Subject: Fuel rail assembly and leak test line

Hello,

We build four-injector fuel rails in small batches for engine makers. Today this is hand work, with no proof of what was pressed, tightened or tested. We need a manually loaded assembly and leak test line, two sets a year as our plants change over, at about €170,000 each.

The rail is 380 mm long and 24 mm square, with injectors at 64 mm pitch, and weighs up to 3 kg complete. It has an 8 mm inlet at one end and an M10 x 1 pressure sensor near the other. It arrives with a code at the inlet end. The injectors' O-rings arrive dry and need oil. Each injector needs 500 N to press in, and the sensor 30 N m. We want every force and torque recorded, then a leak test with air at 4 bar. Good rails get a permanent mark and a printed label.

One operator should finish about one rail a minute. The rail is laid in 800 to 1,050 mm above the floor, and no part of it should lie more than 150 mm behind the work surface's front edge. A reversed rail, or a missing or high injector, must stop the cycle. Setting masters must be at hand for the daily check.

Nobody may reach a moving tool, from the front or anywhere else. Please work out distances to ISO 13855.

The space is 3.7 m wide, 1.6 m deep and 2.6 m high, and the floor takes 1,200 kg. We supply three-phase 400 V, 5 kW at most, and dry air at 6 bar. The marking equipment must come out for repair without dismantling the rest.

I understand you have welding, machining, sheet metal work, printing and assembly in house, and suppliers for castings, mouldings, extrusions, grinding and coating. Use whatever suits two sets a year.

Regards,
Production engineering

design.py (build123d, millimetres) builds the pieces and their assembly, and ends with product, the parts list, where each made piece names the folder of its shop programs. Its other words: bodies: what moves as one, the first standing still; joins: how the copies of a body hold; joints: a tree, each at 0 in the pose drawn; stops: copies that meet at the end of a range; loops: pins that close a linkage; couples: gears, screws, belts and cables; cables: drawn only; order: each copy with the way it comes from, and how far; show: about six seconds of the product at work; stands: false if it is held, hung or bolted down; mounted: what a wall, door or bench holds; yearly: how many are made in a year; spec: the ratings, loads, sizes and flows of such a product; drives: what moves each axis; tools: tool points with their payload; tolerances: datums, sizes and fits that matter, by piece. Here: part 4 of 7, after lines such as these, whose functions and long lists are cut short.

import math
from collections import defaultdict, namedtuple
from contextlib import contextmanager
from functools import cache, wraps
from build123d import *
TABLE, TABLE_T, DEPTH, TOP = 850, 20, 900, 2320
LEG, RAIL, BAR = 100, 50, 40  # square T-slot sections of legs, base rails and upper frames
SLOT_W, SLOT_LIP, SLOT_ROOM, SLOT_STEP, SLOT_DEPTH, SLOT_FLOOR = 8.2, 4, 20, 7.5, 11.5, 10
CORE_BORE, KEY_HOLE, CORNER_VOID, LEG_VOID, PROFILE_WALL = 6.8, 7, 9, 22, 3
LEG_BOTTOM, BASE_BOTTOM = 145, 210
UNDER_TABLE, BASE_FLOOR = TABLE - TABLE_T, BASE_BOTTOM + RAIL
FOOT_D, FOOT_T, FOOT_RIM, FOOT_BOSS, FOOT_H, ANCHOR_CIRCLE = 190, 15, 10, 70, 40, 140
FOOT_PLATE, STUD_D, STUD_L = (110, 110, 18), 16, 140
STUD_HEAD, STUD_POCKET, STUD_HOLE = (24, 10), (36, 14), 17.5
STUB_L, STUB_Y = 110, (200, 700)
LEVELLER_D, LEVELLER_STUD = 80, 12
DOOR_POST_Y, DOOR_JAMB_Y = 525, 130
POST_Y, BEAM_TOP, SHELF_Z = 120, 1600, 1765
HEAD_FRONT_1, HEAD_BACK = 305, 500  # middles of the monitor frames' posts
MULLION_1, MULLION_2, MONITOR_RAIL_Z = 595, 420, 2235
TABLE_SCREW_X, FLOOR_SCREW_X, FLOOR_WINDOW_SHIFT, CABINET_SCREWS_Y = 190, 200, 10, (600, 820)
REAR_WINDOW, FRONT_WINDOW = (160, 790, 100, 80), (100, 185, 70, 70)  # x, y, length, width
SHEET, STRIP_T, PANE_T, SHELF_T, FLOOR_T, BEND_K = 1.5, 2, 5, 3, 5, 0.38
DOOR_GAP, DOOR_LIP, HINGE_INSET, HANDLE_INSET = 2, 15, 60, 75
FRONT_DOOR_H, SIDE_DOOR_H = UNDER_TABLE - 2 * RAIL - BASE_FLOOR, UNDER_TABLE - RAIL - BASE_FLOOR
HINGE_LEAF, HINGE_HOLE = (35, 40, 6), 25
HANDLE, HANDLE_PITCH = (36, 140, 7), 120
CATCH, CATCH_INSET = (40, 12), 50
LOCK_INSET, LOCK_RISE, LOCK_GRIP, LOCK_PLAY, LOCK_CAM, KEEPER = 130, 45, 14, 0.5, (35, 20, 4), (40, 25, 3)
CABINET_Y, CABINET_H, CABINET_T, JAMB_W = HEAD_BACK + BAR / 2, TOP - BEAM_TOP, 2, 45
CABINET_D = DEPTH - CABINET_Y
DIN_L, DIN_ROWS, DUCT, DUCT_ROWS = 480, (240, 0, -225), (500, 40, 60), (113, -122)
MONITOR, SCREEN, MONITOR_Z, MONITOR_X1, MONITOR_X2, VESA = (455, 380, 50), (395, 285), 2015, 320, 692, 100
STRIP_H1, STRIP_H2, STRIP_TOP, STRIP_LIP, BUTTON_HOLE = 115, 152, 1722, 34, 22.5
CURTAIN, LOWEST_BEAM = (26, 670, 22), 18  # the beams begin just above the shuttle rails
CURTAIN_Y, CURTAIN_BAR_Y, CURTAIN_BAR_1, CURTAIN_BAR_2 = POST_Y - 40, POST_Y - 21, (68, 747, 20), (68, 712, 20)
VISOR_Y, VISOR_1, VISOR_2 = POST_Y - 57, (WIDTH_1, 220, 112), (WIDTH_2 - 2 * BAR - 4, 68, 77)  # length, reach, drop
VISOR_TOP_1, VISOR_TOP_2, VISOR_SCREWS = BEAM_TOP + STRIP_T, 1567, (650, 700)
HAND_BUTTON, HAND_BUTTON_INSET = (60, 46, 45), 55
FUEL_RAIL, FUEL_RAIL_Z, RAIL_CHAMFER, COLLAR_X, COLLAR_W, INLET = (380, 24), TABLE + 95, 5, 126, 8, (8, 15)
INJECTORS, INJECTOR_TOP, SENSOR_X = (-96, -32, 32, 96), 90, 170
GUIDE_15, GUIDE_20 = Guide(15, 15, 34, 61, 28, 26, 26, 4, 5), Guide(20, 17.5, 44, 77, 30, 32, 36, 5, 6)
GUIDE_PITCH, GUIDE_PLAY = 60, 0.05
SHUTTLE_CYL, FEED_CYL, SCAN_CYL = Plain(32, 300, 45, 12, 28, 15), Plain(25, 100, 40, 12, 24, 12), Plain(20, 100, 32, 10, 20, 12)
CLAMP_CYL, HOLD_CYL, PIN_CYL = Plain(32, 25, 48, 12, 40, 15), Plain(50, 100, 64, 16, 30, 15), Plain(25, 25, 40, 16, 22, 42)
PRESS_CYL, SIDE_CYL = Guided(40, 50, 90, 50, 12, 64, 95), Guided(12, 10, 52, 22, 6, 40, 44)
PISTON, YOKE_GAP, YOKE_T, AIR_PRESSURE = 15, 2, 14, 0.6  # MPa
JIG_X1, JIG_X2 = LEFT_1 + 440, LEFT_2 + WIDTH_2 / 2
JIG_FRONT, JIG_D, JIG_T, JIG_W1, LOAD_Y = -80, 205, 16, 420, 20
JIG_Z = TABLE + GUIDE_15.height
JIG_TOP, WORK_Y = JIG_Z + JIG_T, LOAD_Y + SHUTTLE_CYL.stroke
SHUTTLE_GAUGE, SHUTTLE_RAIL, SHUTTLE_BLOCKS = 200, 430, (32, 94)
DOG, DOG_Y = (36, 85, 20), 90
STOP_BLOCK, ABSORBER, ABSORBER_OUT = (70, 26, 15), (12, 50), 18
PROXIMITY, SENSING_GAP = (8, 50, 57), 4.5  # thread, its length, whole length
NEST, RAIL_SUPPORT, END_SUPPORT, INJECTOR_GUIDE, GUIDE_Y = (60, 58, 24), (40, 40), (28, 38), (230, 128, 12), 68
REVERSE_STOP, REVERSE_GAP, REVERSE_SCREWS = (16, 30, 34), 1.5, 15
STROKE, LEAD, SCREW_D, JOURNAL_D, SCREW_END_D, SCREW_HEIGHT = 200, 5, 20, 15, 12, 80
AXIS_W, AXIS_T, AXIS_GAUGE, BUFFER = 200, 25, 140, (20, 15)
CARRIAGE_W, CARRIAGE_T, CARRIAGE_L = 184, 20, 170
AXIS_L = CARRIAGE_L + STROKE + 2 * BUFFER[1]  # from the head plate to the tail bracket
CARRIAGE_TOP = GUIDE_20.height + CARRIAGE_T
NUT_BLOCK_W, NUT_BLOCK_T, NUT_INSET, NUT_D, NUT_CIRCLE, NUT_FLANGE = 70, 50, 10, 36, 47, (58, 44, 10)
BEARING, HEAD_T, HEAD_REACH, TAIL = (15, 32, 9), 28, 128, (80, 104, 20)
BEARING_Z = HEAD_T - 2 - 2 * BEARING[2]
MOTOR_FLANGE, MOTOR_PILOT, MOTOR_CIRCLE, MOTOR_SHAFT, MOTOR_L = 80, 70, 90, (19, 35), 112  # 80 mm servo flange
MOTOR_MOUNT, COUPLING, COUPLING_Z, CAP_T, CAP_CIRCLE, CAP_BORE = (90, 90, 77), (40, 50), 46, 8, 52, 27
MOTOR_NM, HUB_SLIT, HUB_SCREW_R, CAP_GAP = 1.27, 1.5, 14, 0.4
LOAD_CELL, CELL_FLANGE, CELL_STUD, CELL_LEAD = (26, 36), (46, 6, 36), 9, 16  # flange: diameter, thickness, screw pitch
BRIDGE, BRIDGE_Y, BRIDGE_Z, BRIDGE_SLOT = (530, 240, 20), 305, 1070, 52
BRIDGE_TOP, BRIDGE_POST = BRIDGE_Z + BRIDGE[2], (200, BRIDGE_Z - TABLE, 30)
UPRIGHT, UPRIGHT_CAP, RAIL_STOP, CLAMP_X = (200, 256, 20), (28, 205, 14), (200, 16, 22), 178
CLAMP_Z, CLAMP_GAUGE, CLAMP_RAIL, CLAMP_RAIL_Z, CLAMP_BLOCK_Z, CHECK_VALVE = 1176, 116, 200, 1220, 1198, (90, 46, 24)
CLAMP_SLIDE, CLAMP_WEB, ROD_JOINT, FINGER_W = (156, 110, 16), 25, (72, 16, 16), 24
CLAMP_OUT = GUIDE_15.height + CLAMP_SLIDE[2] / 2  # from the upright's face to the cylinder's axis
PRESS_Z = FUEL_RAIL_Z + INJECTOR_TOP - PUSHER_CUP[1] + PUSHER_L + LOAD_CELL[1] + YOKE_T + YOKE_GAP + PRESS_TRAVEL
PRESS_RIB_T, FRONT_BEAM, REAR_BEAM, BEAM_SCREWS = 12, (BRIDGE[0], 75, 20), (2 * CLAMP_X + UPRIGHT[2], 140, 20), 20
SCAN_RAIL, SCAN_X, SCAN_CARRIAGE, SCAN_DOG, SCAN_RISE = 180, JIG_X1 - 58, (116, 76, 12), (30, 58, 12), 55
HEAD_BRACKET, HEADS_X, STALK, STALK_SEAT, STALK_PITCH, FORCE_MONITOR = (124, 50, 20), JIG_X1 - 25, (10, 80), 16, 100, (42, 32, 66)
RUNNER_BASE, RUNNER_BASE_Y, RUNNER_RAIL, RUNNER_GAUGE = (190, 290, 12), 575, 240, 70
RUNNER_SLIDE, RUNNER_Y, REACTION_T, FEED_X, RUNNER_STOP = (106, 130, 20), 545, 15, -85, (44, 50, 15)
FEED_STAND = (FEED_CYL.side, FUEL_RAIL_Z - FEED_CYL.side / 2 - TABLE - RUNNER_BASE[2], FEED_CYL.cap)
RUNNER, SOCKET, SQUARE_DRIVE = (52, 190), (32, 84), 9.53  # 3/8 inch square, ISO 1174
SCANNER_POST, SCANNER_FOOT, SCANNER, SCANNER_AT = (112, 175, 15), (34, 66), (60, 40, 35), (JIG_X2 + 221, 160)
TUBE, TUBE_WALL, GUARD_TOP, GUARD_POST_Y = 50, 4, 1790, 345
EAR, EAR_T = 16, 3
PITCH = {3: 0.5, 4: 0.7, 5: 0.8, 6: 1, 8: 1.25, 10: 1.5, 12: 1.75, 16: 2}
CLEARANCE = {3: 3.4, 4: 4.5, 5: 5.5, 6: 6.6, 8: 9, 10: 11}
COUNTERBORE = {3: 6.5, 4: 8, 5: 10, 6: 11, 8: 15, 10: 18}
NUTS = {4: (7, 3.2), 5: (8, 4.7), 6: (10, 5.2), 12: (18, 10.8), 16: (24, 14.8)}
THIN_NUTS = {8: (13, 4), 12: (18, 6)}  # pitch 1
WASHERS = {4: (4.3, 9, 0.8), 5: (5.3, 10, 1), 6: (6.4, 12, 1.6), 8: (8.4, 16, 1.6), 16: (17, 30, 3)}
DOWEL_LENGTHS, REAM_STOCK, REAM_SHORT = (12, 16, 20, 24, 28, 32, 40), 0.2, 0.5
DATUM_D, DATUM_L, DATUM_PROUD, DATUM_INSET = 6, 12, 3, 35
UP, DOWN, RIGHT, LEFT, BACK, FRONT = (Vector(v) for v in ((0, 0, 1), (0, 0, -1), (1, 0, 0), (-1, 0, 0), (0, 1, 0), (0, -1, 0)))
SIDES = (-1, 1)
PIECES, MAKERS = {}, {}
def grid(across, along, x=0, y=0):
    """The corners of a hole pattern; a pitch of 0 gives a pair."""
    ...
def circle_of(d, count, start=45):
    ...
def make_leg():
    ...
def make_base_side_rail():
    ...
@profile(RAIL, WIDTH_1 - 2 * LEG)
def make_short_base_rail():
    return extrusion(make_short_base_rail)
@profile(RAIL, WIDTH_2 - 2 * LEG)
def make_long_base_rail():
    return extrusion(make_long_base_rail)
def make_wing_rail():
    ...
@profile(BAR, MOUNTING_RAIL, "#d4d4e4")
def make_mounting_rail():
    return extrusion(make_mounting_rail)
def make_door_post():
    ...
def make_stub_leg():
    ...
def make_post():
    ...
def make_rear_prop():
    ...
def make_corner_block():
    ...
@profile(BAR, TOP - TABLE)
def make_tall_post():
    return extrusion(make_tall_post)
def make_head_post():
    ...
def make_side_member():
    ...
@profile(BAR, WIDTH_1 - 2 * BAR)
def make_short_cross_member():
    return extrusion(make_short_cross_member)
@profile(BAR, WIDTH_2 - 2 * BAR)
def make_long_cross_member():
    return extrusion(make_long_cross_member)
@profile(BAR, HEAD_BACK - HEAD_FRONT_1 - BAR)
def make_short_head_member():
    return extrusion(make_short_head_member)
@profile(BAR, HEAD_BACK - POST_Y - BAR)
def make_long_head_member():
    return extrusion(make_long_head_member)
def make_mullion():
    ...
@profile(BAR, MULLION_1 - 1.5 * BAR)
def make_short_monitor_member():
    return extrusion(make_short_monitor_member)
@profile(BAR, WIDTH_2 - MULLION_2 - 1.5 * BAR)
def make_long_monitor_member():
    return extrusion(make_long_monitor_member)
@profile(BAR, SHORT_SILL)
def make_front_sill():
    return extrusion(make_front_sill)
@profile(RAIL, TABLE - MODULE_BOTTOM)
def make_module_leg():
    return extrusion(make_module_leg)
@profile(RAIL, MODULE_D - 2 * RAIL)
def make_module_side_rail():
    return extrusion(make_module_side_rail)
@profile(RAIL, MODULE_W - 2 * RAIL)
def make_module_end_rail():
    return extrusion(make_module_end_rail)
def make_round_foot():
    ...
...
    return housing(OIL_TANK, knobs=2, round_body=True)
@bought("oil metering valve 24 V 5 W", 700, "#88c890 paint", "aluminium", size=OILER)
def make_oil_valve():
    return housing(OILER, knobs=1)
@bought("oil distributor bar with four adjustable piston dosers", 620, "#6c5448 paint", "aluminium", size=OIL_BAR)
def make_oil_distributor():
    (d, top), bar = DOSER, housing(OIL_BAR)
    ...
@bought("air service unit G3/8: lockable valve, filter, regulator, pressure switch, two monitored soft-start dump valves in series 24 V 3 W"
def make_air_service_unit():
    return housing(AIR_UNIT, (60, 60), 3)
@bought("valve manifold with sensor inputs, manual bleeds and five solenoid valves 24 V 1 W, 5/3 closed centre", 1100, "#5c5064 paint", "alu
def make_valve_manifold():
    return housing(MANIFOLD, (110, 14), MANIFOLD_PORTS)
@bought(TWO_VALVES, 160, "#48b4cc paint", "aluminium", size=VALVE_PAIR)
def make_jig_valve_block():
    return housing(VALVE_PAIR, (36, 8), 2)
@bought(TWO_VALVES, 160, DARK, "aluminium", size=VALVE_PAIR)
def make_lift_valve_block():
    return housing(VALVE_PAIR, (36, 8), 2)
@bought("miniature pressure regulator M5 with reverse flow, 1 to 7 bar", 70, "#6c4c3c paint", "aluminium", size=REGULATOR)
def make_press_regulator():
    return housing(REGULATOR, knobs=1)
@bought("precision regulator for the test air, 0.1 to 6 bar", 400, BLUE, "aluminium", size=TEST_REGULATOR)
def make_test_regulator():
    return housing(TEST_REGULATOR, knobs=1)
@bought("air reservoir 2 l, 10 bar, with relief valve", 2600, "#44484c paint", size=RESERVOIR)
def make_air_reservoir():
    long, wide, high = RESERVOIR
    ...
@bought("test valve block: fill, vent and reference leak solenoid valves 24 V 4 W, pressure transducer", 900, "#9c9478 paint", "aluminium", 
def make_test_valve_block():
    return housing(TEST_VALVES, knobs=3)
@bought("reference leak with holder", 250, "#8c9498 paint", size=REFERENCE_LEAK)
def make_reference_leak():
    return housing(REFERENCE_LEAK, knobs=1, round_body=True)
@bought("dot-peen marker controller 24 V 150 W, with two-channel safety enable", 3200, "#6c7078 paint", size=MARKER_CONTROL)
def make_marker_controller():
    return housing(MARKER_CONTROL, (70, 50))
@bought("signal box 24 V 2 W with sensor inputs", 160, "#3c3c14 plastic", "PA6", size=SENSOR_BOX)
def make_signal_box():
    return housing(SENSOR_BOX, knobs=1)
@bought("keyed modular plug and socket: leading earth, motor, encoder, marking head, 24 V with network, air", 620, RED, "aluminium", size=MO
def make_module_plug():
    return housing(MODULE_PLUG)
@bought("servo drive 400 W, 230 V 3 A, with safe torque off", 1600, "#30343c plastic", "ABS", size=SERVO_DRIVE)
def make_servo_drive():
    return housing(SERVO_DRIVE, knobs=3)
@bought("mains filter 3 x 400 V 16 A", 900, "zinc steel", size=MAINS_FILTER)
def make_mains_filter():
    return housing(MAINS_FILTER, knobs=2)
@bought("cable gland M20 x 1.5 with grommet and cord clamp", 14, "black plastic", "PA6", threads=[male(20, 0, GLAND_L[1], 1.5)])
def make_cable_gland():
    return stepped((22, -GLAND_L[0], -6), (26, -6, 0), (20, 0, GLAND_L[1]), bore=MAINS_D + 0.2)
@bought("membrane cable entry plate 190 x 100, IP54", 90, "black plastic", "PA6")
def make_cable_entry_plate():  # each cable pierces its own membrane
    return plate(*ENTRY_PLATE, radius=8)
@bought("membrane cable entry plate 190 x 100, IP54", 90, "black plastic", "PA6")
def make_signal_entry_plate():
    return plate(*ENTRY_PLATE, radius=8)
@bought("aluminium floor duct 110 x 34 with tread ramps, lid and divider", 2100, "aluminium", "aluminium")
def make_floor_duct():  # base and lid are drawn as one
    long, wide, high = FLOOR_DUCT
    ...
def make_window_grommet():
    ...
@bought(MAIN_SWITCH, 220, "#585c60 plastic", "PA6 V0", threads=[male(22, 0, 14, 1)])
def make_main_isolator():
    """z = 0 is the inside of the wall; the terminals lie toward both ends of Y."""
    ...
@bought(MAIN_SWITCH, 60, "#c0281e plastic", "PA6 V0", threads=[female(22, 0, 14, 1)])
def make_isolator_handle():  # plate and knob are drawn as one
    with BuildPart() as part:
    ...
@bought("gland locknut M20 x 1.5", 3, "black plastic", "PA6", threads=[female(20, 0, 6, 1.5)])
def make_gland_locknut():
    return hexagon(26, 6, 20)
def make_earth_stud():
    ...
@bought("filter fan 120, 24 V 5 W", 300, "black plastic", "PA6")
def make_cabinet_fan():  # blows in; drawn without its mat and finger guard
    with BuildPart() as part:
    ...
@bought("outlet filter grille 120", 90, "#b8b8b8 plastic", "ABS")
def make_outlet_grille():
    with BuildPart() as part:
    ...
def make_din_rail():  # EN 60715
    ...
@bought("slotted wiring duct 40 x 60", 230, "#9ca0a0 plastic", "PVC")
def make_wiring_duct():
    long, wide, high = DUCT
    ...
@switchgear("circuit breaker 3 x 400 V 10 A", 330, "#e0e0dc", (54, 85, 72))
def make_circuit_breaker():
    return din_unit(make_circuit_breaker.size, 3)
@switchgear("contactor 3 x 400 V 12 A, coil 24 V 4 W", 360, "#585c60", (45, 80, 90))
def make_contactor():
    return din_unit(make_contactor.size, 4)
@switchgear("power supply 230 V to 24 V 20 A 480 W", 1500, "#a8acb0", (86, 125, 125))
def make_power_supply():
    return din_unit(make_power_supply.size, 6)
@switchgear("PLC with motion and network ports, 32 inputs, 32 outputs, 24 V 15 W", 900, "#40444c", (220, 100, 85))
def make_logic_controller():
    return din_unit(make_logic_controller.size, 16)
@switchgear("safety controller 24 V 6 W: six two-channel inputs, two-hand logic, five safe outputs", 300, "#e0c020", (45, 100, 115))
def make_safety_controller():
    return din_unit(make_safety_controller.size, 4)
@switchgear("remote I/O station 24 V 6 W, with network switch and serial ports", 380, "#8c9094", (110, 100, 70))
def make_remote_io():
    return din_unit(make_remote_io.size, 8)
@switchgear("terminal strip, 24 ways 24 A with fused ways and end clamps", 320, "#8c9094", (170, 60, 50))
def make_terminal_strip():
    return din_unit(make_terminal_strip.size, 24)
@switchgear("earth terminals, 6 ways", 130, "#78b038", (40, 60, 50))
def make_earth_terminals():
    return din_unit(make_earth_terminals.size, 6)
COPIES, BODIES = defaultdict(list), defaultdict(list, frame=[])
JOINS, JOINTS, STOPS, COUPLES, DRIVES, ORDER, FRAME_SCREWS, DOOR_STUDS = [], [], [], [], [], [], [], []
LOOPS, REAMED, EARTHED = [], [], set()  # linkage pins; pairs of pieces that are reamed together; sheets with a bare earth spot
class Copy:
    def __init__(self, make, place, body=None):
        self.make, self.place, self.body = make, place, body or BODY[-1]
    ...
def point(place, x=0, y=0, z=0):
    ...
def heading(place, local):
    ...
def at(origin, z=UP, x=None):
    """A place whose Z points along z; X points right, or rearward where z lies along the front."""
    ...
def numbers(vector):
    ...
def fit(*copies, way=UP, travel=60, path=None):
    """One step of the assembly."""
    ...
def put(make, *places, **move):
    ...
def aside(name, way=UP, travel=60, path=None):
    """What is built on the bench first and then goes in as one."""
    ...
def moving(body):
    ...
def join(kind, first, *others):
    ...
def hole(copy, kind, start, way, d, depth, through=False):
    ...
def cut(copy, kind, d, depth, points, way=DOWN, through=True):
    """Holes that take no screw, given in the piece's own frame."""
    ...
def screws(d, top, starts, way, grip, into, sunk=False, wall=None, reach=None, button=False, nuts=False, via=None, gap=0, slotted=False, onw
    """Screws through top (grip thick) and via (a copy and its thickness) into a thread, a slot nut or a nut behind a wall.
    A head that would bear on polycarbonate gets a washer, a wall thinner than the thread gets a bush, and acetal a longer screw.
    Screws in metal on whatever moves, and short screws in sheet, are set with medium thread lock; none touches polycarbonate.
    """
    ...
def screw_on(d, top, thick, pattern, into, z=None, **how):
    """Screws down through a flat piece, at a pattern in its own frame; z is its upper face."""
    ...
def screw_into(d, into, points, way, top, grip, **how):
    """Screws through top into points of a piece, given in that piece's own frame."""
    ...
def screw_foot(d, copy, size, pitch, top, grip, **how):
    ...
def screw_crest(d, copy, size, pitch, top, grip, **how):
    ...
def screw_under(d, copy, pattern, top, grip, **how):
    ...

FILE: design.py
def dowel_into(d, into, points, way, top, grip, wall=None):
    """Pins through top into points of a piece. The two are lined up, screwed tight, and then drilled and reamed together."""
    way, deep = into.way(way), min(2 * d, (wall or 99) - 1)
    length, pins = max(n for n in DOWEL_LENGTHS if n <= grip + deep), []
    for p in points:
        face = into.at(*p)
        hole(top, "ream", face - way * grip, way, d, grip + 1, True)
        hole(into, "ream", face, way, d, (wall or deep) + 1, bool(wall))
        pins.append(Copy(dowel(d, length), at(face + way * deep, -way), top.body))
    fit(*pins, way=-way, travel=grip + deep + 5)
    sold = "bought" in PIECES[into.make.title]  # a bought unit comes with its pin holes, which are slip fits
    join("press", top if sold else into, *pins)  # m6 in H7, drawn at the nominal size
    if not sold:
        REAMED.append((top.make.title, into.make.title))


def dowel_foot(d, copy, thick, pitch, top, grip):
    dowel_into(d, copy, [(x, 0, thick / 2) for x, _ in grid(pitch, 0)], BACK, top, grip)


def datum_pins(on, faces, out, thick, proud=DATUM_PROUD, length=DATUM_L):
    """Two pins that stand out of a plate; what is pushed against them goes back to the same line after service."""
    through = thick < length + DATUM_D
    for face in faces:
        hole(on, "ream", face, -out, DATUM_D, thick if through else length - proud + 1, through)
    join("press", on, *put(dowel(DATUM_D, length), *(at(face - out * (length - proud), out) for face in faces), way=out, travel=length + 5))


def stand(make, place, on, wall=None, d=5):
    """A bought unit, screwed down by its ears."""
    unit = put(make, place, way=heading(place, UP), travel=make.size[2] + 20)
    screw_on(d, unit, EAR_T, grid(make.size[0] + EAR + 2, 0), on, wall=wall)
    return unit


def screw_in(make, place, into, d, wall, z=0, through=True):
    """A bought piece with its own thread, whose shank points to its -Z; z is where it enters."""
    copy = put(make, place, way=heading(place, UP))
    hole(into, "tap", copy.at(z=z), copy.way(DOWN), d, wall, through)
    return copy


def nut_in(make, place, into, d, wall, z):
    """A threaded body in a plain hole, set and locked by a thin nut on each side; z is the wall's face toward its tip."""
    way = heading(place, UP)
    copy = put(make, place, way=way)
    hole(into, "drill", copy.at(z=z), -way, d + 0.5, wall, True)
    put(thin_nut(d), place * Pos(0, 0, z), way=way, travel=5 - z)
    put(thin_nut(d), place * Pos(0, 0, z - wall - THIN_NUTS[d][1]), way=-way, travel=30)
    return copy


def earth_sheet(sheet, place, thick):
    """An earth stud of its own through a sheet, on a masked bare spot."""
    way = heading(place, UP)
    copy = put(make_earth_stud, place, way=way, travel=20)
    EARTHED.add(sheet.make.title)
    hole(sheet, "drill", place.position, -way, CLEARANCE[6], thick, True)
    put(nut(6), at(place.position - way * thick, -way), way=-way, travel=12)
    return copy


def line_window(sheet, x, y, z):
    join("glue", sheet, put(make_window_grommet, Pos(x, y, z)))  # a self-adhesive edge strip, drawn as a closed ring


def slide(name, moves, origin, axis, travel, on="frame", ends=()):
    JOINTS.append({"name": name, "type": "slide", "on": on, "moves": moves, "at": numbers(origin), "axis": numbers(axis), "range": list(travel)})
    STOPS.extend({"joint": name, "at": end, "between": [c.name for c in pair]} for end, pair in zip(travel, ends))


def drive(joint, by, rated, peak, speed, **more):
    DRIVES.append({"joint": joint, "by": [c.name for c in by], "rated": rated, "peak": peak, "speed": speed, **more})


def hinge(name, on, moves, origin, axis, **more):
    JOINTS.append({"name": name, "type": "hinge", "on": on, "moves": moves, "at": numbers(origin), "axis": numbers(axis), **more})


def air_force(cyl, pulls=False):
    return round(AIR_PRESSURE * math.pi * (cyl.bore**2 - (cyl.rod**2 if pulls else 0)) / 4)


def air_slide(name, parts, cyl, axis, rated, speed, on="frame", pulls=False, first=None):
    """A slide that a cylinder drives from end to end. first: the joints that move before it does."""
    slide(name, parts[1].body, parts[0].at(), axis, (0, cyl.stroke), on, (parts, parts))
    if first:
        JOINTS[-1]["after"] = first
    drive(name, parts, rated, air_force(cyl, pulls), speed)


# ---------------------------------------------------------------- T-slot frames
def member(make, start, way, come=UP, travel=800, ends=(0, 1)):
    """A profile with a button screw in its ends; the heads slide into its neighbours' slots and are tightened through key holes."""
    with aside(make.title.lower(), come, travel):
        bar = put(make, at(start, way))
        for end in ends:
            face, inward = bar.at(z=end * make.length), way * (1 - 2 * end)
            hole(bar, "tap", face, inward, 8, 20 - SLOT_LIP + 2 * PITCH[8])
            fit(Copy(button_screw(8, 20), at(face - inward * SLOT_LIP, -inward)), way=-inward, travel=25)
            FRAME_SCREWS.append((face, inward))
    return bar


def drill_key_holes():
    bars = [(c, c.place.inverse()) for copies in COPIES.values() for c in copies if hasattr(c.make, "section")]
    for face, inward in FRAME_SCREWS:
        for bar, local in bars:
            x, y, z = point(local, *(face - inward * SLOT_LIP))
            if max(abs(x), abs(y)) < bar.make.section / 2 and 0 < z < bar.make.length:
                hole(bar, "drill", face - inward * bar.make.section, inward, KEY_HOLE, bar.make.section, True)


def leg(x, y):
    with aside("leg"):
        foot = put(make_round_foot, Pos(x, y, 0))
        cut(foot, "counterbore", *STUD_POCKET, [(0, 0, 0)], UP, through=False)
        cut(foot, "drill", 13.5, FOOT_T, [(*p, FOOT_T) for p in circle_of(ANCHOR_CIRCLE, 3, 90)])  # M12 floor anchors
        # The bolt turns in the anchored foot, on a pair of jammed nuts; a turn lifts the leg by 2 mm, and the top nut locks it.
        put(make_levelling_stud, at((x, y, STUD_POCKET[1]), DOWN), way=DOWN, travel=STUD_L + 20)
        put(washer(STUD_D), Pos(x, y, FOOT_H), travel=STUD_L)
        seat, high = FOOT_H + WASHERS[STUD_D][2], NUTS[STUD_D][1]
        for z in (seat, seat + high, LEG_BOTTOM - FOOT_PLATE[2] - high):
            put(nut(STUD_D), Pos(x, y, z), travel=STUD_L)
        with aside("leg with plate"):
            bar = put(make_leg, Pos(x, y, LEG_BOTTOM))
            sole = put(make_foot_plate, Pos(x, y, LEG_BOTTOM - FOOT_PLATE[2]), way=DOWN)
            cut(sole, "tap", STUD_D, FOOT_PLATE[2], [(0, 0, FOOT_PLATE[2])])
            screw_under(8, bar, grid(RAIL, RAIL), sole, FOOT_PLATE[2], sunk=True)
        join("rests", put(make_foot_shroud, Pos(x, y, FOOT_RIM), travel=TABLE), foot)  # lifts to free nuts and anchors
    return bar


def stub_legs(x):
    for y in STUB_Y:
        with aside("stub leg", FRONT if y < DEPTH / 2 else BACK, 150):
            stub = member(make_stub_leg, (x, y, BASE_BOTTOM - STUB_L), UP, ends=(1,))
            hole(stub, "tap", stub.at(), UP, LEVELLER_STUD, 30)
            with aside("leveller", DOWN):
                put(make_short_leveller, Pos(x, y, 0))
                put(nut(LEVELLER_STUD), Pos(x, y, BASE_BOTTOM - STUB_L - NUTS[LEVELLER_STUD][1]))


def panel(make, place, thick, *fixings, d=5, path=None):
    """A sheet on the faces of profiles. fixings: a profile and the screws that go into it."""
    sheet = put(make, place, way=heading(place, UP), path=path)
    for bar, pattern in fixings:
        screw_on(d, sheet, thick, pattern, bar, button=True, wall=TUBE_WALL if hasattr(bar.make, "mitres") else None)
    return sheet


def base(left, width, cross, floor, rear_panel, jambs, units, open_front=False):
    """Legs, rails, floor and fixed panels of a station; what stands on the floor goes in before the upper rails."""
    right, edge, low, high = left + width, RAIL / 2, BASE_BOTTOM + RAIL / 2, UNDER_TABLE - RAIL / 2
    middle, parts = left + width / 2, {}
    parts["legs"] = [leg(x, y) for y in (LEG / 2, DEPTH - LEG / 2) for x in (left + LEG / 2, right - LEG / 2)]
    front_low, rear_low = (member(cross, (left + LEG, y, low), RIGHT) for y in (edge, DEPTH - edge))
    sheet = parts["floor"] = put(floor, Pos(middle, DEPTH / 2, BASE_FLOOR), travel=TABLE)
    for bar, y in ((front_low, edge - DEPTH / 2), (rear_low, DEPTH / 2 - edge)):
        screw_on(5, sheet, FLOOR_T, grid(2 * FLOOR_SCREW_X, 0, y=y), bar, button=True)
    line_window(sheet, left + REAR_WINDOW[0] + FLOOR_WINDOW_SHIFT, REAR_WINDOW[1], BASE_FLOOR + FLOOR_T)
    parts["units"] = [stand(make, Pos(left + x, y, BASE_FLOOR + FLOOR_T), sheet, FLOOR_T) for make, x, y in units]
    with aside("left rail", travel=TABLE):
        left_low = member(make_base_side_rail, (left + edge, LEG, low), BACK)
        stub_legs(left + edge)
    left_high = member(make_base_side_rail, (left + edge, LEG, high), BACK)
    with aside("right side", travel=TABLE):
        right_low = member(make_base_side_rail, (right - edge, LEG, low), BACK)
        stub_legs(right - edge)
        parts["jambs"] = [member(make_door_post, (right - edge, y, BASE_FLOOR), UP, FRONT, DEPTH) for y in jambs]
        right_high = parts["side rail"] = member(make_base_side_rail, (right - edge, LEG, high), BACK, FRONT, DEPTH)
    if open_front:
        lintels = parts["front rails"] = [member(make_wing_rail, (x, edge, high), way, ends=(0,)) for x, way in ((left + LEG, RIGHT), (right - LEG, LEFT))]
    else:
        lintels = [member(cross, (left + LEG, edge, high - RAIL), RIGHT)] * 2
        parts["front rails"] = [member(cross, (left + LEG, edge, high), RIGHT)] * 2
    parts["lintels"], parts["hand buttons"] = lintels, []
    for bar, x in zip(lintels, (left + LEG + HAND_BUTTON_INSET, right - LEG - HAND_BUTTON_INSET)):
        parts["hand buttons"].append(stand(make_hand_button, at((x, 0, bar.at().Z), FRONT), bar))
        hole(bar, "drill", parts["hand buttons"][-1].at(), BACK, KEY_HOLE, RAIL, True)  # for its lead
    rear_high = member(cross, (left + LEG, DEPTH - edge, high), RIGHT)
    z, rise = (low + high) / 2, (high - low) / 2
    for make, place, pitch, bars in (
        (make_left_panel, at((left, DEPTH / 2, z), LEFT, FRONT), 560, (left_low, left_high)),
        (make_right_panel, at((right, (DOOR_POST_Y + DEPTH - LEG) / 2 + 10, z), RIGHT), 170, (right_low, right_high)),
        (rear_panel, at((middle, DEPTH, z), BACK, LEFT), width - 300, (rear_low, rear_high)),
    ):
        panel(make, place, SHEET, *((bar, grid(pitch, 0, y=side * rise)) for side, bar in zip(SIDES, bars)))
    return parts


def table_posts(table, left, width, front, rear_right):
    posts = []
    for makes, y in (((front, front), POST_Y), ((make_post, rear_right), DEPTH - BAR / 2)):
        for make, x in zip(makes, (left + BAR / 2, left + width - BAR / 2)):
            posts.append(put(make, Pos(x, y, TABLE)))
            screw_under(8, posts[-1], [(0, 0)], table, TABLE_T, sunk=True)
    return posts


def bolt_table(table, width, parts):
    line_window(table, table.at().X + REAR_WINDOW[0], REAR_WINDOW[1], TABLE)
    for bar in parts["legs"]:
        free = [(x, y, make_leg.length) for x, y in grid(RAIL, RAIL) if bar.at(x, y).Y < DEPTH - BAR or BAR < bar.at(x, y).X - table.at().X < width - BAR]
        screw_into(8, bar, free, DOWN, table, TABLE_T, sunk=True, reach=14)
    for bar, x in zip(parts["front rails"], (TABLE_SCREW_X, width - TABLE_SCREW_X)):
        screw_on(6, table, TABLE_T, [(x, RAIL / 2)], bar, sunk=True)


def sills(left, width, cross, prop_x=None):
    for x in (left + BAR / 2, left + width - BAR / 2):
        member(make_side_member, (x, POST_Y + BAR / 2, TABLE + BAR / 2), BACK, travel=TOP - TABLE)
    y = DEPTH - BAR / 2
    sill, top = ((left + BAR, y, z) for z in (TABLE + BAR / 2, BEAM_TOP - BAR / 2))
    if not prop_x:
        member(cross, sill, RIGHT)
        return member(cross, top, RIGHT)
    with aside("rear wall", travel=CABINET_H + BAR):  # its upper member carries the open corner: about 300 N, 35 MPa
        member(cross, sill, RIGHT)
        member(make_rear_prop, (prop_x, y, TABLE + BAR), UP, RIGHT, width)
        beam = member(cross, top, RIGHT, RIGHT, width)
        put(make_corner_block, Pos(left + width - BAR / 2, y, BEAM_TOP - BAR))
    return beam


def beams(left, width, head_ys):
    bars, posts = [], []
    for x in (left + BAR / 2, left + width - BAR / 2):
        with aside("side beam"):
            bars.append(member(make_side_member, (x, POST_Y + BAR / 2, BEAM_TOP - BAR / 2), BACK))
            posts.append([member(make_head_post, (x, y, BEAM_TOP), UP, FRONT, HEAD_BACK, ends=(0,)) for y in head_ys[::-1]][::-1])
    return bars, posts


def head_wall(left, width, y, cross, mullion_x, monitor_member=None, start=None):
    """Lower member, mullion and top member of one wall of a monitor frame."""
    with aside("head wall", travel=CABINET_H):
        lower = member(cross, (left + BAR, y, SHELF_Z - BAR / 2), RIGHT)
        mullion = member(make_mullion, (left + mullion_x, y, SHELF_Z), UP, RIGHT, width)
        if monitor_member:
            member(monitor_member, (left + start, y, MONITOR_RAIL_Z), RIGHT, travel=100)
        member(cross, (left + BAR, y, TOP - BAR / 2), RIGHT, RIGHT, width)
    return lower, mullion


# ---------------------------------------------------------------- doors, monitors, strips, cabinets
def pull(sheet, place, thick, make=make_door_pull):
    handle = put(make, place, way=heading(place, UP))
    screw_under(4, handle, grid(0, HANDLE_PITCH), sheet, thick, wall=HANDLE[2], button=True)


def cam_lock(name, sheet, place):
    out = heading(place, UP)
    hole(sheet, "drill", place.position, -out, BUTTON_HOLE, SHEET, True)
    body, cam = fit(Copy(make_lock_housing, place), Copy(make_lock_cam, place, f"{name} lock"), way=-out)
    put(make_ring_nut, place, way=out)
    JOINTS.append({"name": f"{name} lock", "type": "hinge", "on": name, "moves": cam.body, "at": numbers(place.position), "axis": numbers(out), "holds_by": [body.name, cam.name]})


def door(name, make, origin, along, out, post, lintel, up=UP, floor=None, wall=None, swing=180, mains=False, handle=make_door_pull, catch_at=None):
    """origin: the middle of the opening's hinge side. The catch sits on the lintel, which lies toward up. A door before mains is earthed and locked."""
    (width, height), thick, frame = make.opening, make.thick, at(origin, out, along)
    side, strike = round(heading(frame, BACK).dot(up)), 1 if thick == PANE_T else 0
    catch_at = catch_at or width - CATCH_INSET
    seat = point(frame, catch_at, side * height / 2, -thick - strike)
    catch = put(make_door_catch, at(seat, -up, up.cross(-out)), way=out, travel=45)
    start = seat + out * (thick + strike - lintel.make.section / 2) - up * CATCH[1]
    screws(5, catch, [start], up, CATCH[1], lintel, button=True, slotted=True, via=floor)
    with aside(name, out), moving(name):
        sheet = stop = put(make, frame * Pos(width / 2, 0))
        if handle:
            pull(sheet, frame * Pos(width - HANDLE_INSET, 0), thick, handle)
        if strike:
            stop = put(make_catch_strike, frame * Pos(catch_at, side * (height / 2 - 14), -thick - strike), way=-out)
            join("glue", sheet, stop)
        if mains:
            cam_lock(name, sheet, frame * Pos(width - LOCK_INSET, side * (height / 2 - LOCK_RISE)))
            DOOR_STUDS.append(earth_sheet(sheet, frame * at((HINGE_INSET, 0, -thick), DOWN), thick))
        leaves = []
        for _, y in grid(0, height - 2 * HINGE_INSET):
            leaves.append(fit(Copy(make_hinge_frame_leaf, frame * Pos(0, y), "frame"), Copy(make_hinge_door_leaf, frame * Pos(0, y)), way=out))
            screw_on(5, leaves[-1][1], HINGE_LEAF[2], [(HINGE_HOLE, 0)], sheet, sunk=True, button=True, nuts=True, wall=thick)
    for fixed, _ in leaves:
        screw_on(5, fixed, HINGE_LEAF[2], [(-HINGE_HOLE, 0)], post, sunk=True, button=True, wall=wall)
    JOINTS.append({"name": name, "type": "hinge", "on": "frame", "moves": name, "at": numbers(point(frame, z=HINGE_LEAF[2])), "axis": numbers(heading(frame, FRONT)), "range": [0, swing], "holds_by": [catch.name, stop.name]})


def base_doors(name, left, width, front_doors, side_door, parts, left_pull=make_door_pull, catch_at=None):
    z, legs, lintels = BASE_FLOOR + front_doors[0].opening[1] / 2, parts["legs"], parts["lintels"]
    door(f"{name} left door", front_doors[0], (left + LEG, 0, z), RIGHT, FRONT, legs[0], lintels[0], handle=left_pull, catch_at=catch_at)
    door(f"{name} right door", front_doors[1], (left + width - LEG, 0, z), LEFT, FRONT, legs[1], lintels[1], catch_at=catch_at)
    door(f"{name} side door", side_door, (left + width, DOOR_POST_Y - RAIL / 2, BASE_FLOOR + SIDE_DOOR_H / 2), FRONT, RIGHT, parts["jambs"][0], parts["side rail"], handle=make_side_door_pull)


def cabinet_doors(name, left, width, makes, jambs, floor, rear_member, swings=(180, 180), mains=False):
    z = BEAM_TOP + CABINET_H / 2
    for side, make, x, along, jamb, swing in zip(("left", "right"), makes, (left + JAMB_W, left + width - JAMB_W), (RIGHT, LEFT), jambs, swings):
        door(f"{name} {side} door", make, (x, DEPTH, z), along, BACK, jamb, rear_member, DOWN, (floor, CABINET_T), CABINET_T, swing, mains)


def monitor(x, y, bars):
    ends = [bar.at().X for bar in bars]
    middle = sum(ends) / 2
    sheet = panel(make_monitor_plate, at((middle, y, MONITOR_Z + 8), BACK, LEFT), SHELF_T, *((bar, grid(0, 400, middle - end)) for bar, end in zip(bars, ends)))
    place = at((x, y, MONITOR_Z), FRONT)
    case, screen = fit(Copy(make_monitor, place), Copy(make_monitor_screen, place * Pos(0, 15, MONITOR[2] - 4)), way=FRONT)
    join("glue", case, screen)  # one bought unit, whose maker beds the screen in foam tape
    screw_under(4, case, grid(VESA, VESA), sheet, SHELF_T, button=True)
    return case


def folded_panel(make, place, bars, pitch, controls=()):
    """A folded sheet between two posts, with the controls that sit in it."""
    length, _, thick, _ = make.fold
    out, units = heading(place, UP), []
    with aside(make.title.lower(), out):
        sheet = put(make, place)
        for control, x, y in controls:
            cut(sheet, "drill", BUTTON_HOLE, thick, [(x, y, 0)])
            units.append(put(control, place * Pos(x, y), way=out))
            put(make_ring_nut, place * Pos(x, y, -thick - 6), way=-out)
    for side, bar in zip(SIDES, bars):
        screws(5, sheet, [sheet.at(side * (length / 2 - thick), y, -BAR / 2) for _, y in grid(0, pitch)], sheet.way(RIGHT) * side, thick, bar, button=True)
    return units


def light_curtain(make_bar, posts, table):
    """It stands in front of its posts, on bars that close the gap beside it. The right bar is the left one upside down."""
    (_, long, deep), (_, high, thick) = CURTAIN, make_bar.size
    pair, bars = [], []
    for make, post, way in zip((make_curtain_emitter, make_curtain_receiver), posts, (RIGHT, LEFT)):
        face = post.at() + way * BAR / 2
        bars.append(put(make_bar, at(face + UP * high / 2 + FRONT * (POST_Y - CURTAIN_BAR_Y), way), way=way, travel=30))
        screws(5, bars[-1], [face + way * thick + UP * z for z in (60, high / 2, high - 60)], -way, thick, post, sunk=True)
        pair.append(put(make, at(face + way * thick + FRONT * (POST_Y - CURTAIN_Y), way, UP.cross(way)), way=way, travel=30))
        screw_on(5, pair[-1], EAR_T, [(0, long - EAR / 2)], bars[-1], button=True)
        screws(5, pair[-1], [pair[-1].at(0, EAR_T, deep + EAR / 2)], DOWN, EAR_T, table, button=True, wall=TABLE_T)
    return pair, bars


def hang_visor(make, x, top, bars):
    """It closes the front above a curtain's highest beam."""
    sheet = put(make, at((x, VISOR_Y, top), RIGHT), way=FRONT)
    for bar in bars:
        screws(5, sheet, [Vector(bar.at(z=bar.make.size[2] / 2).X, VISOR_Y, TABLE + z) for z in VISOR_SCREWS], BACK, STRIP_T, bar, button=True)
    return sheet


def din_row(place, on, wall, makes, onward=(), **how):
    """onward: the way on out of a cabinet."""
    off, x, units = heading(place, UP), 30 - DIN_L / 2, []
    with aside("din row", path=[off * 40, *onward]):
        rail = put(make_din_rail, place)
        for make in makes:
            units.append(put(make, place * Pos(x + make.size[0] / 2, 0), way=heading(place, RIGHT), travel=DIN_L))
            x += make.size[0] + 3
    screw_on(5, rail, 1, grid(DIN_L - 30, 0), on, wall=wall, button=True, onward=onward, **how)
    join("clamp", rail, *units)  # each unit snaps on by its own spring clip, which is drawn shut
    return units


def jamb_places(middle, width, thick):
    return [at((middle + side * (width - JAMB_W - thick) / 2, DEPTH - thick, BEAM_TOP + CABINET_H / 2), BACK, RIGHT * side) for side in SIDES]


def bolt_cabinet(floor, thick, bars):
    for bar in bars:
        screws(6, floor, [Vector(bar.at().X, y, BEAM_TOP + thick) for y in CABINET_SCREWS_Y], DOWN, thick, bar, button=True, onward=[UP * 40 + RIGHT * math.copysign(60, floor.at().X - bar.at().X), BACK * CABINET_D])


# ---------------------------------------------------------------- guides, shuttles and screw axes
def lay_rail(make, guide, place, on, wall, datum):
    """The datum rail lies against two pins; its partner is set parallel by the carriage."""
    if datum:
        datum_pins(on, [point(place, x, y) for x, y in grid(0, make.size - 2 * DATUM_INSET, -(guide.w + DATUM_D) / 2)], heading(place, UP), wall)
    rail = put(make, place, way=heading(place, UP))
    count = int((make.size - 20) // GUIDE_PITCH) + 1
    screw_on(guide.screw, rail, guide.h, [(0, (k - (count - 1) / 2) * GUIDE_PITCH) for k in range(count)], on, sunk=True, wall=wall)
    return rail


def screw_blocks(guide, blocks, top, thick):
    for block in blocks:
        screw_into(guide.screw, block, [(x, y, guide.height) for x, y in grid(guide.across, guide.along)], DOWN, top, thick, sunk=True, reach=guide.thread - 0.5)


def cylinder(makes, place, body, out=0, **move):
    return fit(Copy(makes[0], place), Copy(makes[1], place * Pos(0, 0, out), body), **move)


def barrel_holes(cyl, pitch):
    """In the end covers, on the side toward the barrel's -X."""
    return [(-cyl.side / 2, y, z) for z in (-cyl.cap / 2, cyl.cap / 2 - barrel_length(cyl)) for _, y in grid(0, pitch)]


def screw_barrel(d, copy, cyl, pitch, top, grip, **how):
    screw_into(d, copy, barrel_holes(cyl, pitch), RIGHT, top, grip, sunk=True, reach=10, **how)


def guided_holes(cyl, side):
    return [(x, side * cyl.thick / 2, z) for x, _ in grid(cyl.bore + 13, 0) for z in (-14, 14 - min(cyl.length, 140))]


def screw_guided(copy, cyl, side, top, grip):
    screw_into(6, copy, guided_holes(cyl, side), FRONT * side, top, grip, sunk=True)


def screw_through_guided(d, copy, cyl, side, into, **how):
    screws(d, copy, [copy.at(*p) for p in guided_holes(cyl, side)], copy.way(FRONT * side), cyl.thick, into, sunk=True, **how)


def screw_rod(d, rod, cyl, top, grip):
    screw_into(d, rod, [(0, 0, cyl.nose)], DOWN, top, grip, sunk=True)


def screw_yoke(yoke, pattern, top, grip, **how):
    screw_into(6, yoke, [(x, y, YOKE_GAP + YOKE_T) for x, y in pattern], DOWN, top, grip, wall=YOKE_T, **how)


def shuttle(name, x, table):
    """Cylinder under the table, drive dog through its slot, rails, blocks and shock absorbers."""
    cyl, axis = SHUTTLE_CYL, UNDER_TABLE - SHUTTLE_CYL.side / 2
    with aside("shuttle drive", DOWN, 100):
        parts = cylinder((make_shuttle_cylinder, make_shuttle_piston_rod), at((x, DOG_Y + DOG[2] / 2 + cyl.stroke + cyl.nose, axis), FRONT, DOWN), name, cyl.stroke)
        with moving(name):
            dog = put(make_drive_dog, at((x, DOG_Y + DOG[2] / 2, JIG_Z - DOG[1]), FRONT), way=FRONT)
            screw_rod(6, parts[1], cyl, dog, DOG[2])
    screw_barrel(6, parts[0], cyl, 28, table, TABLE_T)
    for tip, way in ((DOG_Y - DOG[2] / 2, BACK), (DOG_Y + DOG[2] / 2 + cyl.stroke, FRONT)):
        with aside("shuttle stop"):
            block = put(make_stop_block, at((x, tip - way.Y * ABSORBER_OUT, TABLE), -way, way.cross(UP)))
            nut_in(make_shock_absorber, at((x, tip, TABLE + STOP_BLOCK[1] / 2), way), block, ABSORBER[0], STOP_BLOCK[2], -ABSORBER_OUT)
        screws(5, block, [block.at(u, STOP_BLOCK[1], STOP_BLOCK[2] / 2) for u, _ in grid(52, 0)], DOWN, STOP_BLOCK[1], table, sunk=True, wall=TABLE_T)
    blocks = []
    for u, _ in grid(SHUTTLE_GAUGE, 0, x):
        lay_rail(make_shuttle_rail, GUIDE_15, Pos(u, SHUTTLE_RAIL / 2, TABLE), table, TABLE_T, u < x)
        with moving(name):
            blocks += put(make_guide_block_15, *(Pos(u, y, TABLE) for y in SHUTTLE_BLOCKS), way=FRONT, travel=150)
    air_slide(name, parts, cyl, BACK, 400, 300)
    return parts[0], dog, blocks


def jig_plate(make, place, blocks):
    """Two pins under the plate lie against the datum rail's blocks."""
    jig = put(make, place)
    datum_pins(jig, [block.at(-(GUIDE_15.block_w + DATUM_D) / 2, 0, GUIDE_15.height) for block in blocks[:2]], DOWN, JIG_T, 2 * DATUM_PROUD, 20)
    return jig


def load_jig(place, seats, path=None):
    """The workpiece is drawn finished in both jigs."""
    with aside("workpiece", path=path):
        rail = put(make_fuel_rail, place)
        put(make_pressure_sensor, place * at((SENSOR_X, 20, 0), BACK), way=rail.way(BACK))
    join("rests", rail, *seats)
    join("press", rail, *put(make_injector, *(place * Pos(x, 0) for x in INJECTORS), way=rail.way(UP), travel=30))  # held by their O-rings, which are not drawn


def seats(make, jig, offset, thick, pitch):
    """A pair of notched plates across the jig, screwed and pinned from below; offset is their inner face."""
    pair = put(make, *(at(jig.at(x, LOAD_Y, JIG_T), RIGHT) for x in (-offset - thick, offset)))
    for seat in pair:
        screw_foot(6, seat, (0, 0, thick), pitch, jig, JIG_T, sunk=True)
        dowel_foot(5, seat, thick, pitch / 2 - 2, jig, JIG_T)
    return pair


def reverse_stop(seat):
    """On the left seat's outer face, just in front of the rail; its top is level with the nests' lips."""
    wide, high, long = REVERSE_STOP
    stop = put(make_reverse_stop, at(seat.at(-(FUEL_RAIL[1] + wide) / 2 - REVERSE_GAP, NEST[1] - high / 2), LEFT), way=LEFT)
    screw_on(5, stop, long, grid(0, REVERSE_SCREWS), seat, sunk=True, reach=12)

def screw_axis(name, frame, bed, load):
    """A servo axis on its bed. frame: Y along the screw toward the motor, from the head plate's underside; Z off the bed.

    The carriage stands at the tail's buffer; load builds what rides on it.
    Nut block, tail bracket and head plate are lined up on the datum rail to 0.02 mm with a mandrel, and then pinned.
    """
    spindle, reach, length, ahead, off = frame * at((0, 0, SCREW_HEIGHT), BACK), AXIS_L, CARRIAGE_L, heading(frame, BACK), heading(frame, UP)
    end, buffer_y, turning = -BUFFER[1] - STROKE, SCREW_HEIGHT - GUIDE_20.height - CARRIAGE_T / 2, f"{name} screw"
    for x, _ in grid(AXIS_GAUGE, 0):
        lay_rail(make_traverse_rail, GUIDE_20, frame * Pos(x, -reach / 2), bed, AXIS_T, x < 0)
    with aside("tail bracket", off):
        tail = put(make_tail_bracket, spindle * Pos(0, 0, -reach - TAIL[2]))
        cut(tail, "drill", 24, TAIL[2], [(0, 0, TAIL[2])])
        cut(tail, "bore", BEARING[1], BEARING[2] + 2, [(0, 0, TAIL[2])], through=False)  # the bearing floats 1 mm each way
        tail_buffer = screw_in(make_buffer, spindle * Pos(0, buffer_y, -reach), tail, 6, 11, through=False)
    screw_into(8, tail, [(x, SCREW_HEIGHT, TAIL[2] / 2) for x, _ in grid(50, 0)], FRONT, bed, AXIS_T, sunk=True)
    dowel_into(6, tail, [(x, SCREW_HEIGHT, TAIL[2] / 2) for x, _ in grid(22, 0)], FRONT, bed, AXIS_T)
    with aside("carriage", ahead, reach), moving(name):
        carriage = put(make_traverse_carriage, frame * Pos(0, end - length / 2, GUIDE_20.height))
        blocks = put(make_guide_block_20, *(frame * Pos(*p) for p in grid(AXIS_GAUGE, length - GUIDE_20.block_l - 7, y=end - length / 2)), way=-off)
        screw_blocks(GUIDE_20, blocks, carriage, CARRIAGE_T)
        block = put(make_nut_block, spindle * Pos(0, 0, end - NUT_INSET - NUT_BLOCK_T), way=off)
        cut(block, "bore", NUT_D, NUT_BLOCK_T, [(0, 0, NUT_BLOCK_T)])
        screw_into(8, block, [(x, SCREW_HEIGHT - CARRIAGE_TOP, z) for x, z in grid(54, 26, y=NUT_BLOCK_T / 2)], FRONT, carriage, CARRIAGE_T, sunk=True, reach=10)
        dowel_into(6, block, [(x, SCREW_HEIGHT - CARRIAGE_TOP, NUT_BLOCK_T / 2) for x, _ in grid(54, 0)], FRONT, carriage, CARRIAGE_T)
        load(carriage)
    with aside("ball screw", ahead, reach + 20):
        screw, ball_nut = fit(Copy(make_traverse_ball_screw, spindle, turning), Copy(make_ball_nut, block.place * Pos(0, 0, NUT_BLOCK_T), name), way=ahead)
        place = spindle * Pos(0, 0, -reach - 1 - BEARING[2])
        _, tail_inner = fit(Copy(make_tail_bearing_outer_ring, place), Copy(make_tail_bearing_inner_ring, place, turning), way=-ahead)
    screw_on(6, ball_nut, NUT_FLANGE[2], circle_of(NUT_CIRCLE, 2, 0) + circle_of(NUT_CIRCLE, 4), block, reach=10)  # DIN 69051, form B
    with aside("head plate", ahead, 100):
        head = put(make_traverse_head, spindle)
        cut(head, "counterbore", CAP_BORE, HEAD_T, [(0, 0, HEAD_T)])
        cut(head, "bore", BEARING[1], HEAD_T - BEARING_Z, [(0, 0, HEAD_T)], through=False)
        head_buffer = screw_in(make_buffer, spindle * at((0, buffer_y, 0), DOWN), head, 6, 11, through=False)
        tip = SENSING_GAP - BUFFER[1]
        sensor = nut_in(make_proximity_sensor, spindle * at((58, buffer_y, tip), DOWN), head, PROXIMITY[0], HEAD_T, tip)
    screw_on(8, head, HEAD_T, grid(100, 0, y=SCREW_HEIGHT + AXIS_T / 2), bed, sunk=True)
    dowel_into(6, bed, [(x, 0, AXIS_T / 2) for x, _ in grid(66, 0)], FRONT, head, HEAD_T)
    for z in (BEARING_Z, BEARING_Z + BEARING[2]):
        rings = fit(Copy(make_thrust_bearing_outer_ring, spindle * Pos(0, 0, z)), Copy(make_thrust_bearing_inner_ring, spindle * Pos(0, 0, z), turning), way=ahead, travel=80)
    cap = put(make_bearing_cap, spindle * at((0, 0, HEAD_T + CAP_T), DOWN), way=ahead)
    screws(4, cap, [cap.at(*p) for p in circle_of(CAP_CIRCLE, 4, 0)], -ahead, CAP_T - CAP_GAP, head, sunk=True, gap=CAP_GAP)  # the cap bears on the outer rings
    with moving(turning):
        put(make_locknut, spindle * Pos(0, 0, HEAD_T - 2), way=ahead)
        with aside("coupling", ahead):
            coupling = put(make_coupling, spindle * Pos(0, 0, COUPLING_Z))
            for z in (9, COUPLING[1] - 9):
                screws(4, coupling, [coupling.at(HUB_SCREW_R, -11 - HUB_SLIT / 2, z)], coupling.way(BACK), 11, coupling, sunk=True, gap=HUB_SLIT, wall=16, reach=8.5)
                cut(coupling, "counterbore", COUNTERBORE[4], 7, [(HUB_SCREW_R, -18 - HUB_SLIT / 2, z)], BACK, through=False)
    mount = put(make_motor_mount, spindle * Pos(0, 0, HEAD_T), way=ahead, travel=100)
    cut(mount, "bore", MOTOR_PILOT, MOTOR_MOUNT[2], [(0, 0, MOTOR_MOUNT[2])])
    cut(mount, "drill", 12, 17, [(HUB_SCREW_R, -MOTOR_MOUNT[1] / 2, COUPLING_Z - HEAD_T + z) for z in (9, COUPLING[1] - 9)], BACK)  # for the coupling's key
    flange = mount.place * Pos(0, 0, MOTOR_MOUNT[2])
    motor, rotor = fit(Copy(make_servo_motor, flange), Copy(make_servo_rotor, flange, turning), way=ahead)
    screw_on(6, motor, 10, circle_of(MOTOR_CIRCLE, 4), head, via=(mount, MOTOR_MOUNT[2]))
    join("press", screw, tail_inner)  # on a k5 journal, drawn at its nominal size
    join("clamp", coupling, screw, rotor)
    slide(name, name, carriage.at(), ahead, (0, STROKE), ends=((carriage, tail_buffer), (carriage, head_buffer)))
    JOINTS.append({"name": turning, "type": "hinge", "on": "frame", "moves": turning, "at": numbers(screw.at()), "axis": numbers(ahead)})
    COUPLES.append({"follows": turning, "drive": name, "ratio": -360 / LEAD, "between": [screw.name, ball_nut.name], "unit": True})
    thrust = round(0.9 * 2 * math.pi * MOTOR_NM * 1000 / LEAD, -2)
    drive(name, (motor, rotor), thrust, 2 * thrust, 200)
    return carriage, motor, sensor


# ================================================================ station 1: injector press and nut runner
def nut_runner(table):
    x, level, name, thick = JIG_X1 + SENSOR_X, TABLE + RUNNER_BASE[2], "runner feed", RUNNER_BASE[2]
    with aside("nut runner unit"):
        bed, blocks = put(make_runner_base, Pos(x, RUNNER_BASE_Y, TABLE)), []
        for u, _ in grid(RUNNER_GAUGE, 0, x):
            lay_rail(make_runner_rail, GUIDE_15, Pos(u, RUNNER_Y + 20, level), bed, thick, u < x)
            with moving(name):
                blocks += put(make_guide_block_15, *(Pos(u, RUNNER_Y + y, level) for y in SHUTTLE_BLOCKS), way=BACK, travel=180)
        nose = RUNNER_Y + FEED_CYL.nose
        stands = put(make_feed_stand, *(at((x + FEED_X, nose + y, level), FRONT) for y in (FEED_CYL.cap, barrel_length(FEED_CYL))))
        for post in stands:
            screw_foot(5, post, FEED_STAND, 0, bed, thick, sunk=True)
        feed = cylinder((make_feed_cylinder, make_feed_piston_rod), at((x + FEED_X, nose, FUEL_RAIL_Z), FRONT, UP), name)
        for k, post in enumerate(stands):
            screw_into(5, feed[0], barrel_holes(FEED_CYL, 26)[2 * k : 2 * k + 2], RIGHT, bed, thick, sunk=True, via=(post, FEED_STAND[1]))
        with moving(name):
            sledge = put(make_runner_slide, Pos(x, RUNNER_Y, level + GUIDE_15.height))
            screw_blocks(GUIDE_15, blocks, sledge, RUNNER_SLIDE[2])
        with aside("runner stop"):
            tip = sledge.at(0, RUNNER_SLIDE[1], RUNNER_SLIDE[2] / 2)
            stop = put(make_runner_stop, at((x, tip.Y + ABSORBER_OUT + RUNNER_STOP[2], level), FRONT))
            nut_in(make_shock_absorber, at(tip, FRONT), stop, ABSORBER[0], RUNNER_STOP[2], -ABSORBER_OUT)
        screw_foot(5, stop, RUNNER_STOP, 28, bed, thick, sunk=True)
        with moving(name):
            face = at((x, RUNNER_Y, FUEL_RAIL_Z), FRONT)
            reaction = put(make_reaction_plate, face, way=FRONT)
            cut(reaction, "bore", 30, REACTION_T, [(0, 0, REACTION_T)])
            screw_foot(6, sledge, RUNNER_SLIDE, RUNNER_GAUGE, reaction, REACTION_T, sunk=True)
            dowel_foot(6, sledge, RUNNER_SLIDE[2], 26, reaction, REACTION_T)  # 50 N m is 1.9 kN a pin, 30 MPa on its hole
            screw_rod(6, feed[1], FEED_CYL, reaction, REACTION_T)
            runner = fit(Copy(make_nut_runner, face), Copy(make_runner_spindle, face, "nut runner"), way=BACK)
            screw_on(5, reaction, REACTION_T, circle_of(RUNNER[0], 4), runner[0], sunk=True)
        with moving("nut runner"):
            socket = put(make_socket, face * Pos(0, 0, REACTION_T + 4), way=FRONT)
            screw_in(make_set_screw, socket.place * at((0, SQUARE_DRIVE / 2 + 6, 9), BACK), socket, 4, 11 - SQUARE_DRIVE / 2, 5 - SQUARE_DRIVE / 2)
    screw_under(6, bed, grid(RUNNER_BASE[0] - 30, 190, FEED_X / 5, -25), table, TABLE_T, sunk=True, wall=thick)
    dowel_into(6, bed, [(x, y, 0) for x, y in grid(0, 130, 60, -25)], UP, table, TABLE_T, thick)
    air_slide(name, feed, FEED_CYL, FRONT, 200, 100)
    hinge("nut runner", name, "nut runner", face.position, FRONT)
    drive("nut runner", runner, 30, 50, 1800)
    return runner[0], feed[0], socket


def rail_clamp(side, bridge):
    """A slide on two rails, under a cylinder with its check valve. The two units are alike, and both face right."""
    name, x, cyl = f"{'left' if side < 0 else 'right'} clamp", JIG_X1 + side * CLAMP_X, CLAMP_CYL
    face, floor, thick = x - CLAMP_OUT, CLAMP_Z - cyl.nose - ROD_JOINT[2], CLAMP_SLIDE[2]
    with aside("clamp unit", travel=130):
        post, blocks = put(make_clamp_upright, at((face - UPRIGHT[2], BRIDGE_Y, BRIDGE_TOP), RIGHT)), []
        for y, _ in grid(CLAMP_GAUGE, 0, WORK_Y):
            lay_rail(make_clamp_rail, GUIDE_15, at((face, y, CLAMP_RAIL_Z), RIGHT), post, UPRIGHT[2], y < WORK_Y)
            blocks.append(fit(Copy(make_guide_block_15, at((face, y, CLAMP_BLOCK_Z), RIGHT), name), travel=CLAMP_RAIL))
        with moving(name):
            fork = put(make_clamp_slide, at((x - thick / 2, WORK_Y, floor), RIGHT), way=RIGHT)
            screw_blocks(GUIDE_15, blocks, fork, thick)
        spacer = put(make_cylinder_spacer, at((face, WORK_Y, CLAMP_Z + barrel_length(cyl) / 2), RIGHT), way=RIGHT)
        with aside("clamp cylinder", RIGHT):
            parts = cylinder((make_clamp_cylinder, make_clamp_piston_rod), at((x, WORK_Y, CLAMP_Z), DOWN), name)
            joint = fit(Copy(make_rod_joint, fork.place, name), way=DOWN)
            screw_rod(6, parts[1], cyl, joint, ROD_JOINT[2])
        screw_barrel(6, parts[0], cyl, 28, post, UPRIGHT[2], via=(spacer, CLAMP_OUT - cyl.side / 2))
        screw_into(4, fork, [(u, 0, thick / 2) for u, _ in grid(cyl.side + 8, 0)], FRONT, joint, ROD_JOINT[2])
        valve = put(make_check_valve, at(parts[0].at(z=-barrel_length(cyl)), UP, BACK))
        screw_on(5, valve, CHECK_VALVE[2], grid(30, 0), parts[0], sunk=True)
        stop = put(make_rail_stop, post.place * Pos(0, UPRIGHT[1] - RAIL_STOP[1] / 2 - 4, UPRIGHT[2]), way=RIGHT)
        screw_on(5, stop, RAIL_STOP[2], grid(100, 0), post, sunk=True, wall=UPRIGHT[2])
        cap = put(make_upright_cap, Pos(post.at(0, UPRIGHT[1], UPRIGHT[2] / 2)))
        screw_crest(6, post, UPRIGHT, 150, cap, UPRIGHT_CAP[2], sunk=True)
    screw_foot(8, post, UPRIGHT, 130, bridge, BRIDGE[2], sunk=True)
    air_slide(name, parts, cyl, DOWN, 400, 100)
    return post, valve, parts[0]


def press_slide(number, offset, bridge):
    """Each injector has a guided cylinder of its own, with a load cell over the pusher."""
    name, x, cyl = f"press {number}", JIG_X1 + offset, PRESS_CYL
    with aside("press slide", travel=200):
        rib = put(make_press_rib, at((x - cyl.thick / 2 - PRESS_RIB_T, WORK_Y, BRIDGE_TOP), RIGHT))
        parts = cylinder((make_press_cylinder, make_press_yoke), at((x, WORK_Y, PRESS_Z), DOWN, FRONT), name, way=RIGHT)
        screw_guided(parts[0], cyl, 1, rib, PRESS_RIB_T)
        with moving(name):
            cell = put(make_load_cell, parts[1].place * Pos(0, 0, YOKE_GAP + YOKE_T), way=DOWN)
            screw_on(4, cell, CELL_FLANGE[1], grid(CELL_FLANGE[2], 0), parts[1], wall=YOKE_T)
            cup = put(make_pusher, cell.place * Pos(0, 0, LOAD_CELL[1]), way=DOWN)
            cut(cup, "tap", 6, CELL_STUD + 2 * PITCH[6], [(0, 0, 0)], UP, through=False)
    screw_into(5, rib, [(y, 0, PRESS_RIB_T / 2) for y in (-cyl.width, -cyl.width / 2)], BACK, bridge, BRIDGE[2], sunk=True)
    air_slide(name, parts, cyl, DOWN, 675, 200)
    return rib, parts[0], cell, cup


def scanner_slide(beam):
    """It carries the scanner along the loaded rail, to the code on its free left end."""
    name, cyl, (long, wide, thick) = "scanner slide", SCAN_CYL, SCAN_CARRIAGE
    y, top = beam.at(z=FRONT_BEAM[2] / 2).Y, BRIDGE_TOP + FRONT_BEAM[1]
    axis, end = y - (FRONT_BEAM[2] + cyl.side) / 2, SCAN_X + long / 2 + SCAN_DOG[2] / 2
    lay_rail(make_scanner_rail, GUIDE_15, at((SCAN_X - cyl.stroke / 2, y, top), UP, BACK), beam, None, False)
    block = fit(Copy(make_guide_block_15, at((SCAN_X, y, top), UP, BACK), name), way=RIGHT, travel=80)
    with aside("scanner cylinder", FRONT):
        parts = cylinder((make_scanner_cylinder, make_scanner_piston_rod), at((end + cyl.nose, axis, BRIDGE_TOP + SCAN_RISE), LEFT, UP), name)
        dog = fit(Copy(make_scanner_dog, at((end - SCAN_DOG[2], axis, top + GUIDE_15.height - SCAN_DOG[1]), RIGHT), name), way=LEFT)
        screw_rod(5, parts[1], cyl, dog, SCAN_DOG[2])
    screws(4, parts[0], [parts[0].at(v, u, w) for u, v, w in barrel_holes(cyl, 22)], BACK, cyl.side, beam, wall=FRONT_BEAM[2])
    with moving(name):
        with aside("scanner carriage"):
            carriage = put(make_scanner_carriage, Pos(end - long / 2, y + GUIDE_15.block_w / 2 + 2 - wide / 2, top + GUIDE_15.height))
            scanner = stand(make_angled_barcode_scanner, at((SCAN_X, y - (GUIDE_15.block_w + SCANNER[1]) / 2 - 1, carriage.at().Z), DOWN, LEFT), carriage, thick)
        screw_blocks(GUIDE_15, [block], carriage, thick)
        screw_crest(4, dog, SCAN_DOG, 18, carriage, thick, sunk=True)
    air_slide(name, parts, cyl, LEFT, 120, 150)
    return scanner, parts[0]


def force_monitors(beam):
    """Two displays on stalks, where the operator sees them over the slides. A set screw holds each stalk in its seat."""
    (_, high, thick), heads = HEAD_BRACKET, []
    bracket = put(make_head_bracket, at((HEADS_X, beam.at().Y, BRIDGE_TOP + REAR_BEAM[1]), FRONT))
    screws(5, bracket, [bracket.at(x, high, thick / 2) for x, _ in grid(28, 0)], DOWN, high, beam, sunk=True)
    for side in SIDES:
        seat = bracket.at(side * STALK_PITCH / 2, high, thick / 2)
        hole(bracket, "counterbore", seat, DOWN, STALK[0] + 0.1, STALK_SEAT)
        stalk = put(make_stalk, Pos(seat + DOWN * STALK_SEAT))
        screw_in(make_set_screw, at(seat + DOWN * STALK_SEAT / 2 + BACK * (STALK[0] / 2 + 6), BACK), bracket, 4, (thick - STALK[0]) / 2 + 1, (thick - STALK[0]) / 2 - 6)
        heads.append(screw_in(make_force_monitor, Pos(seat + UP * STALK[1]), stalk, 5, CELL_STUD + 2, through=False))
    return heads
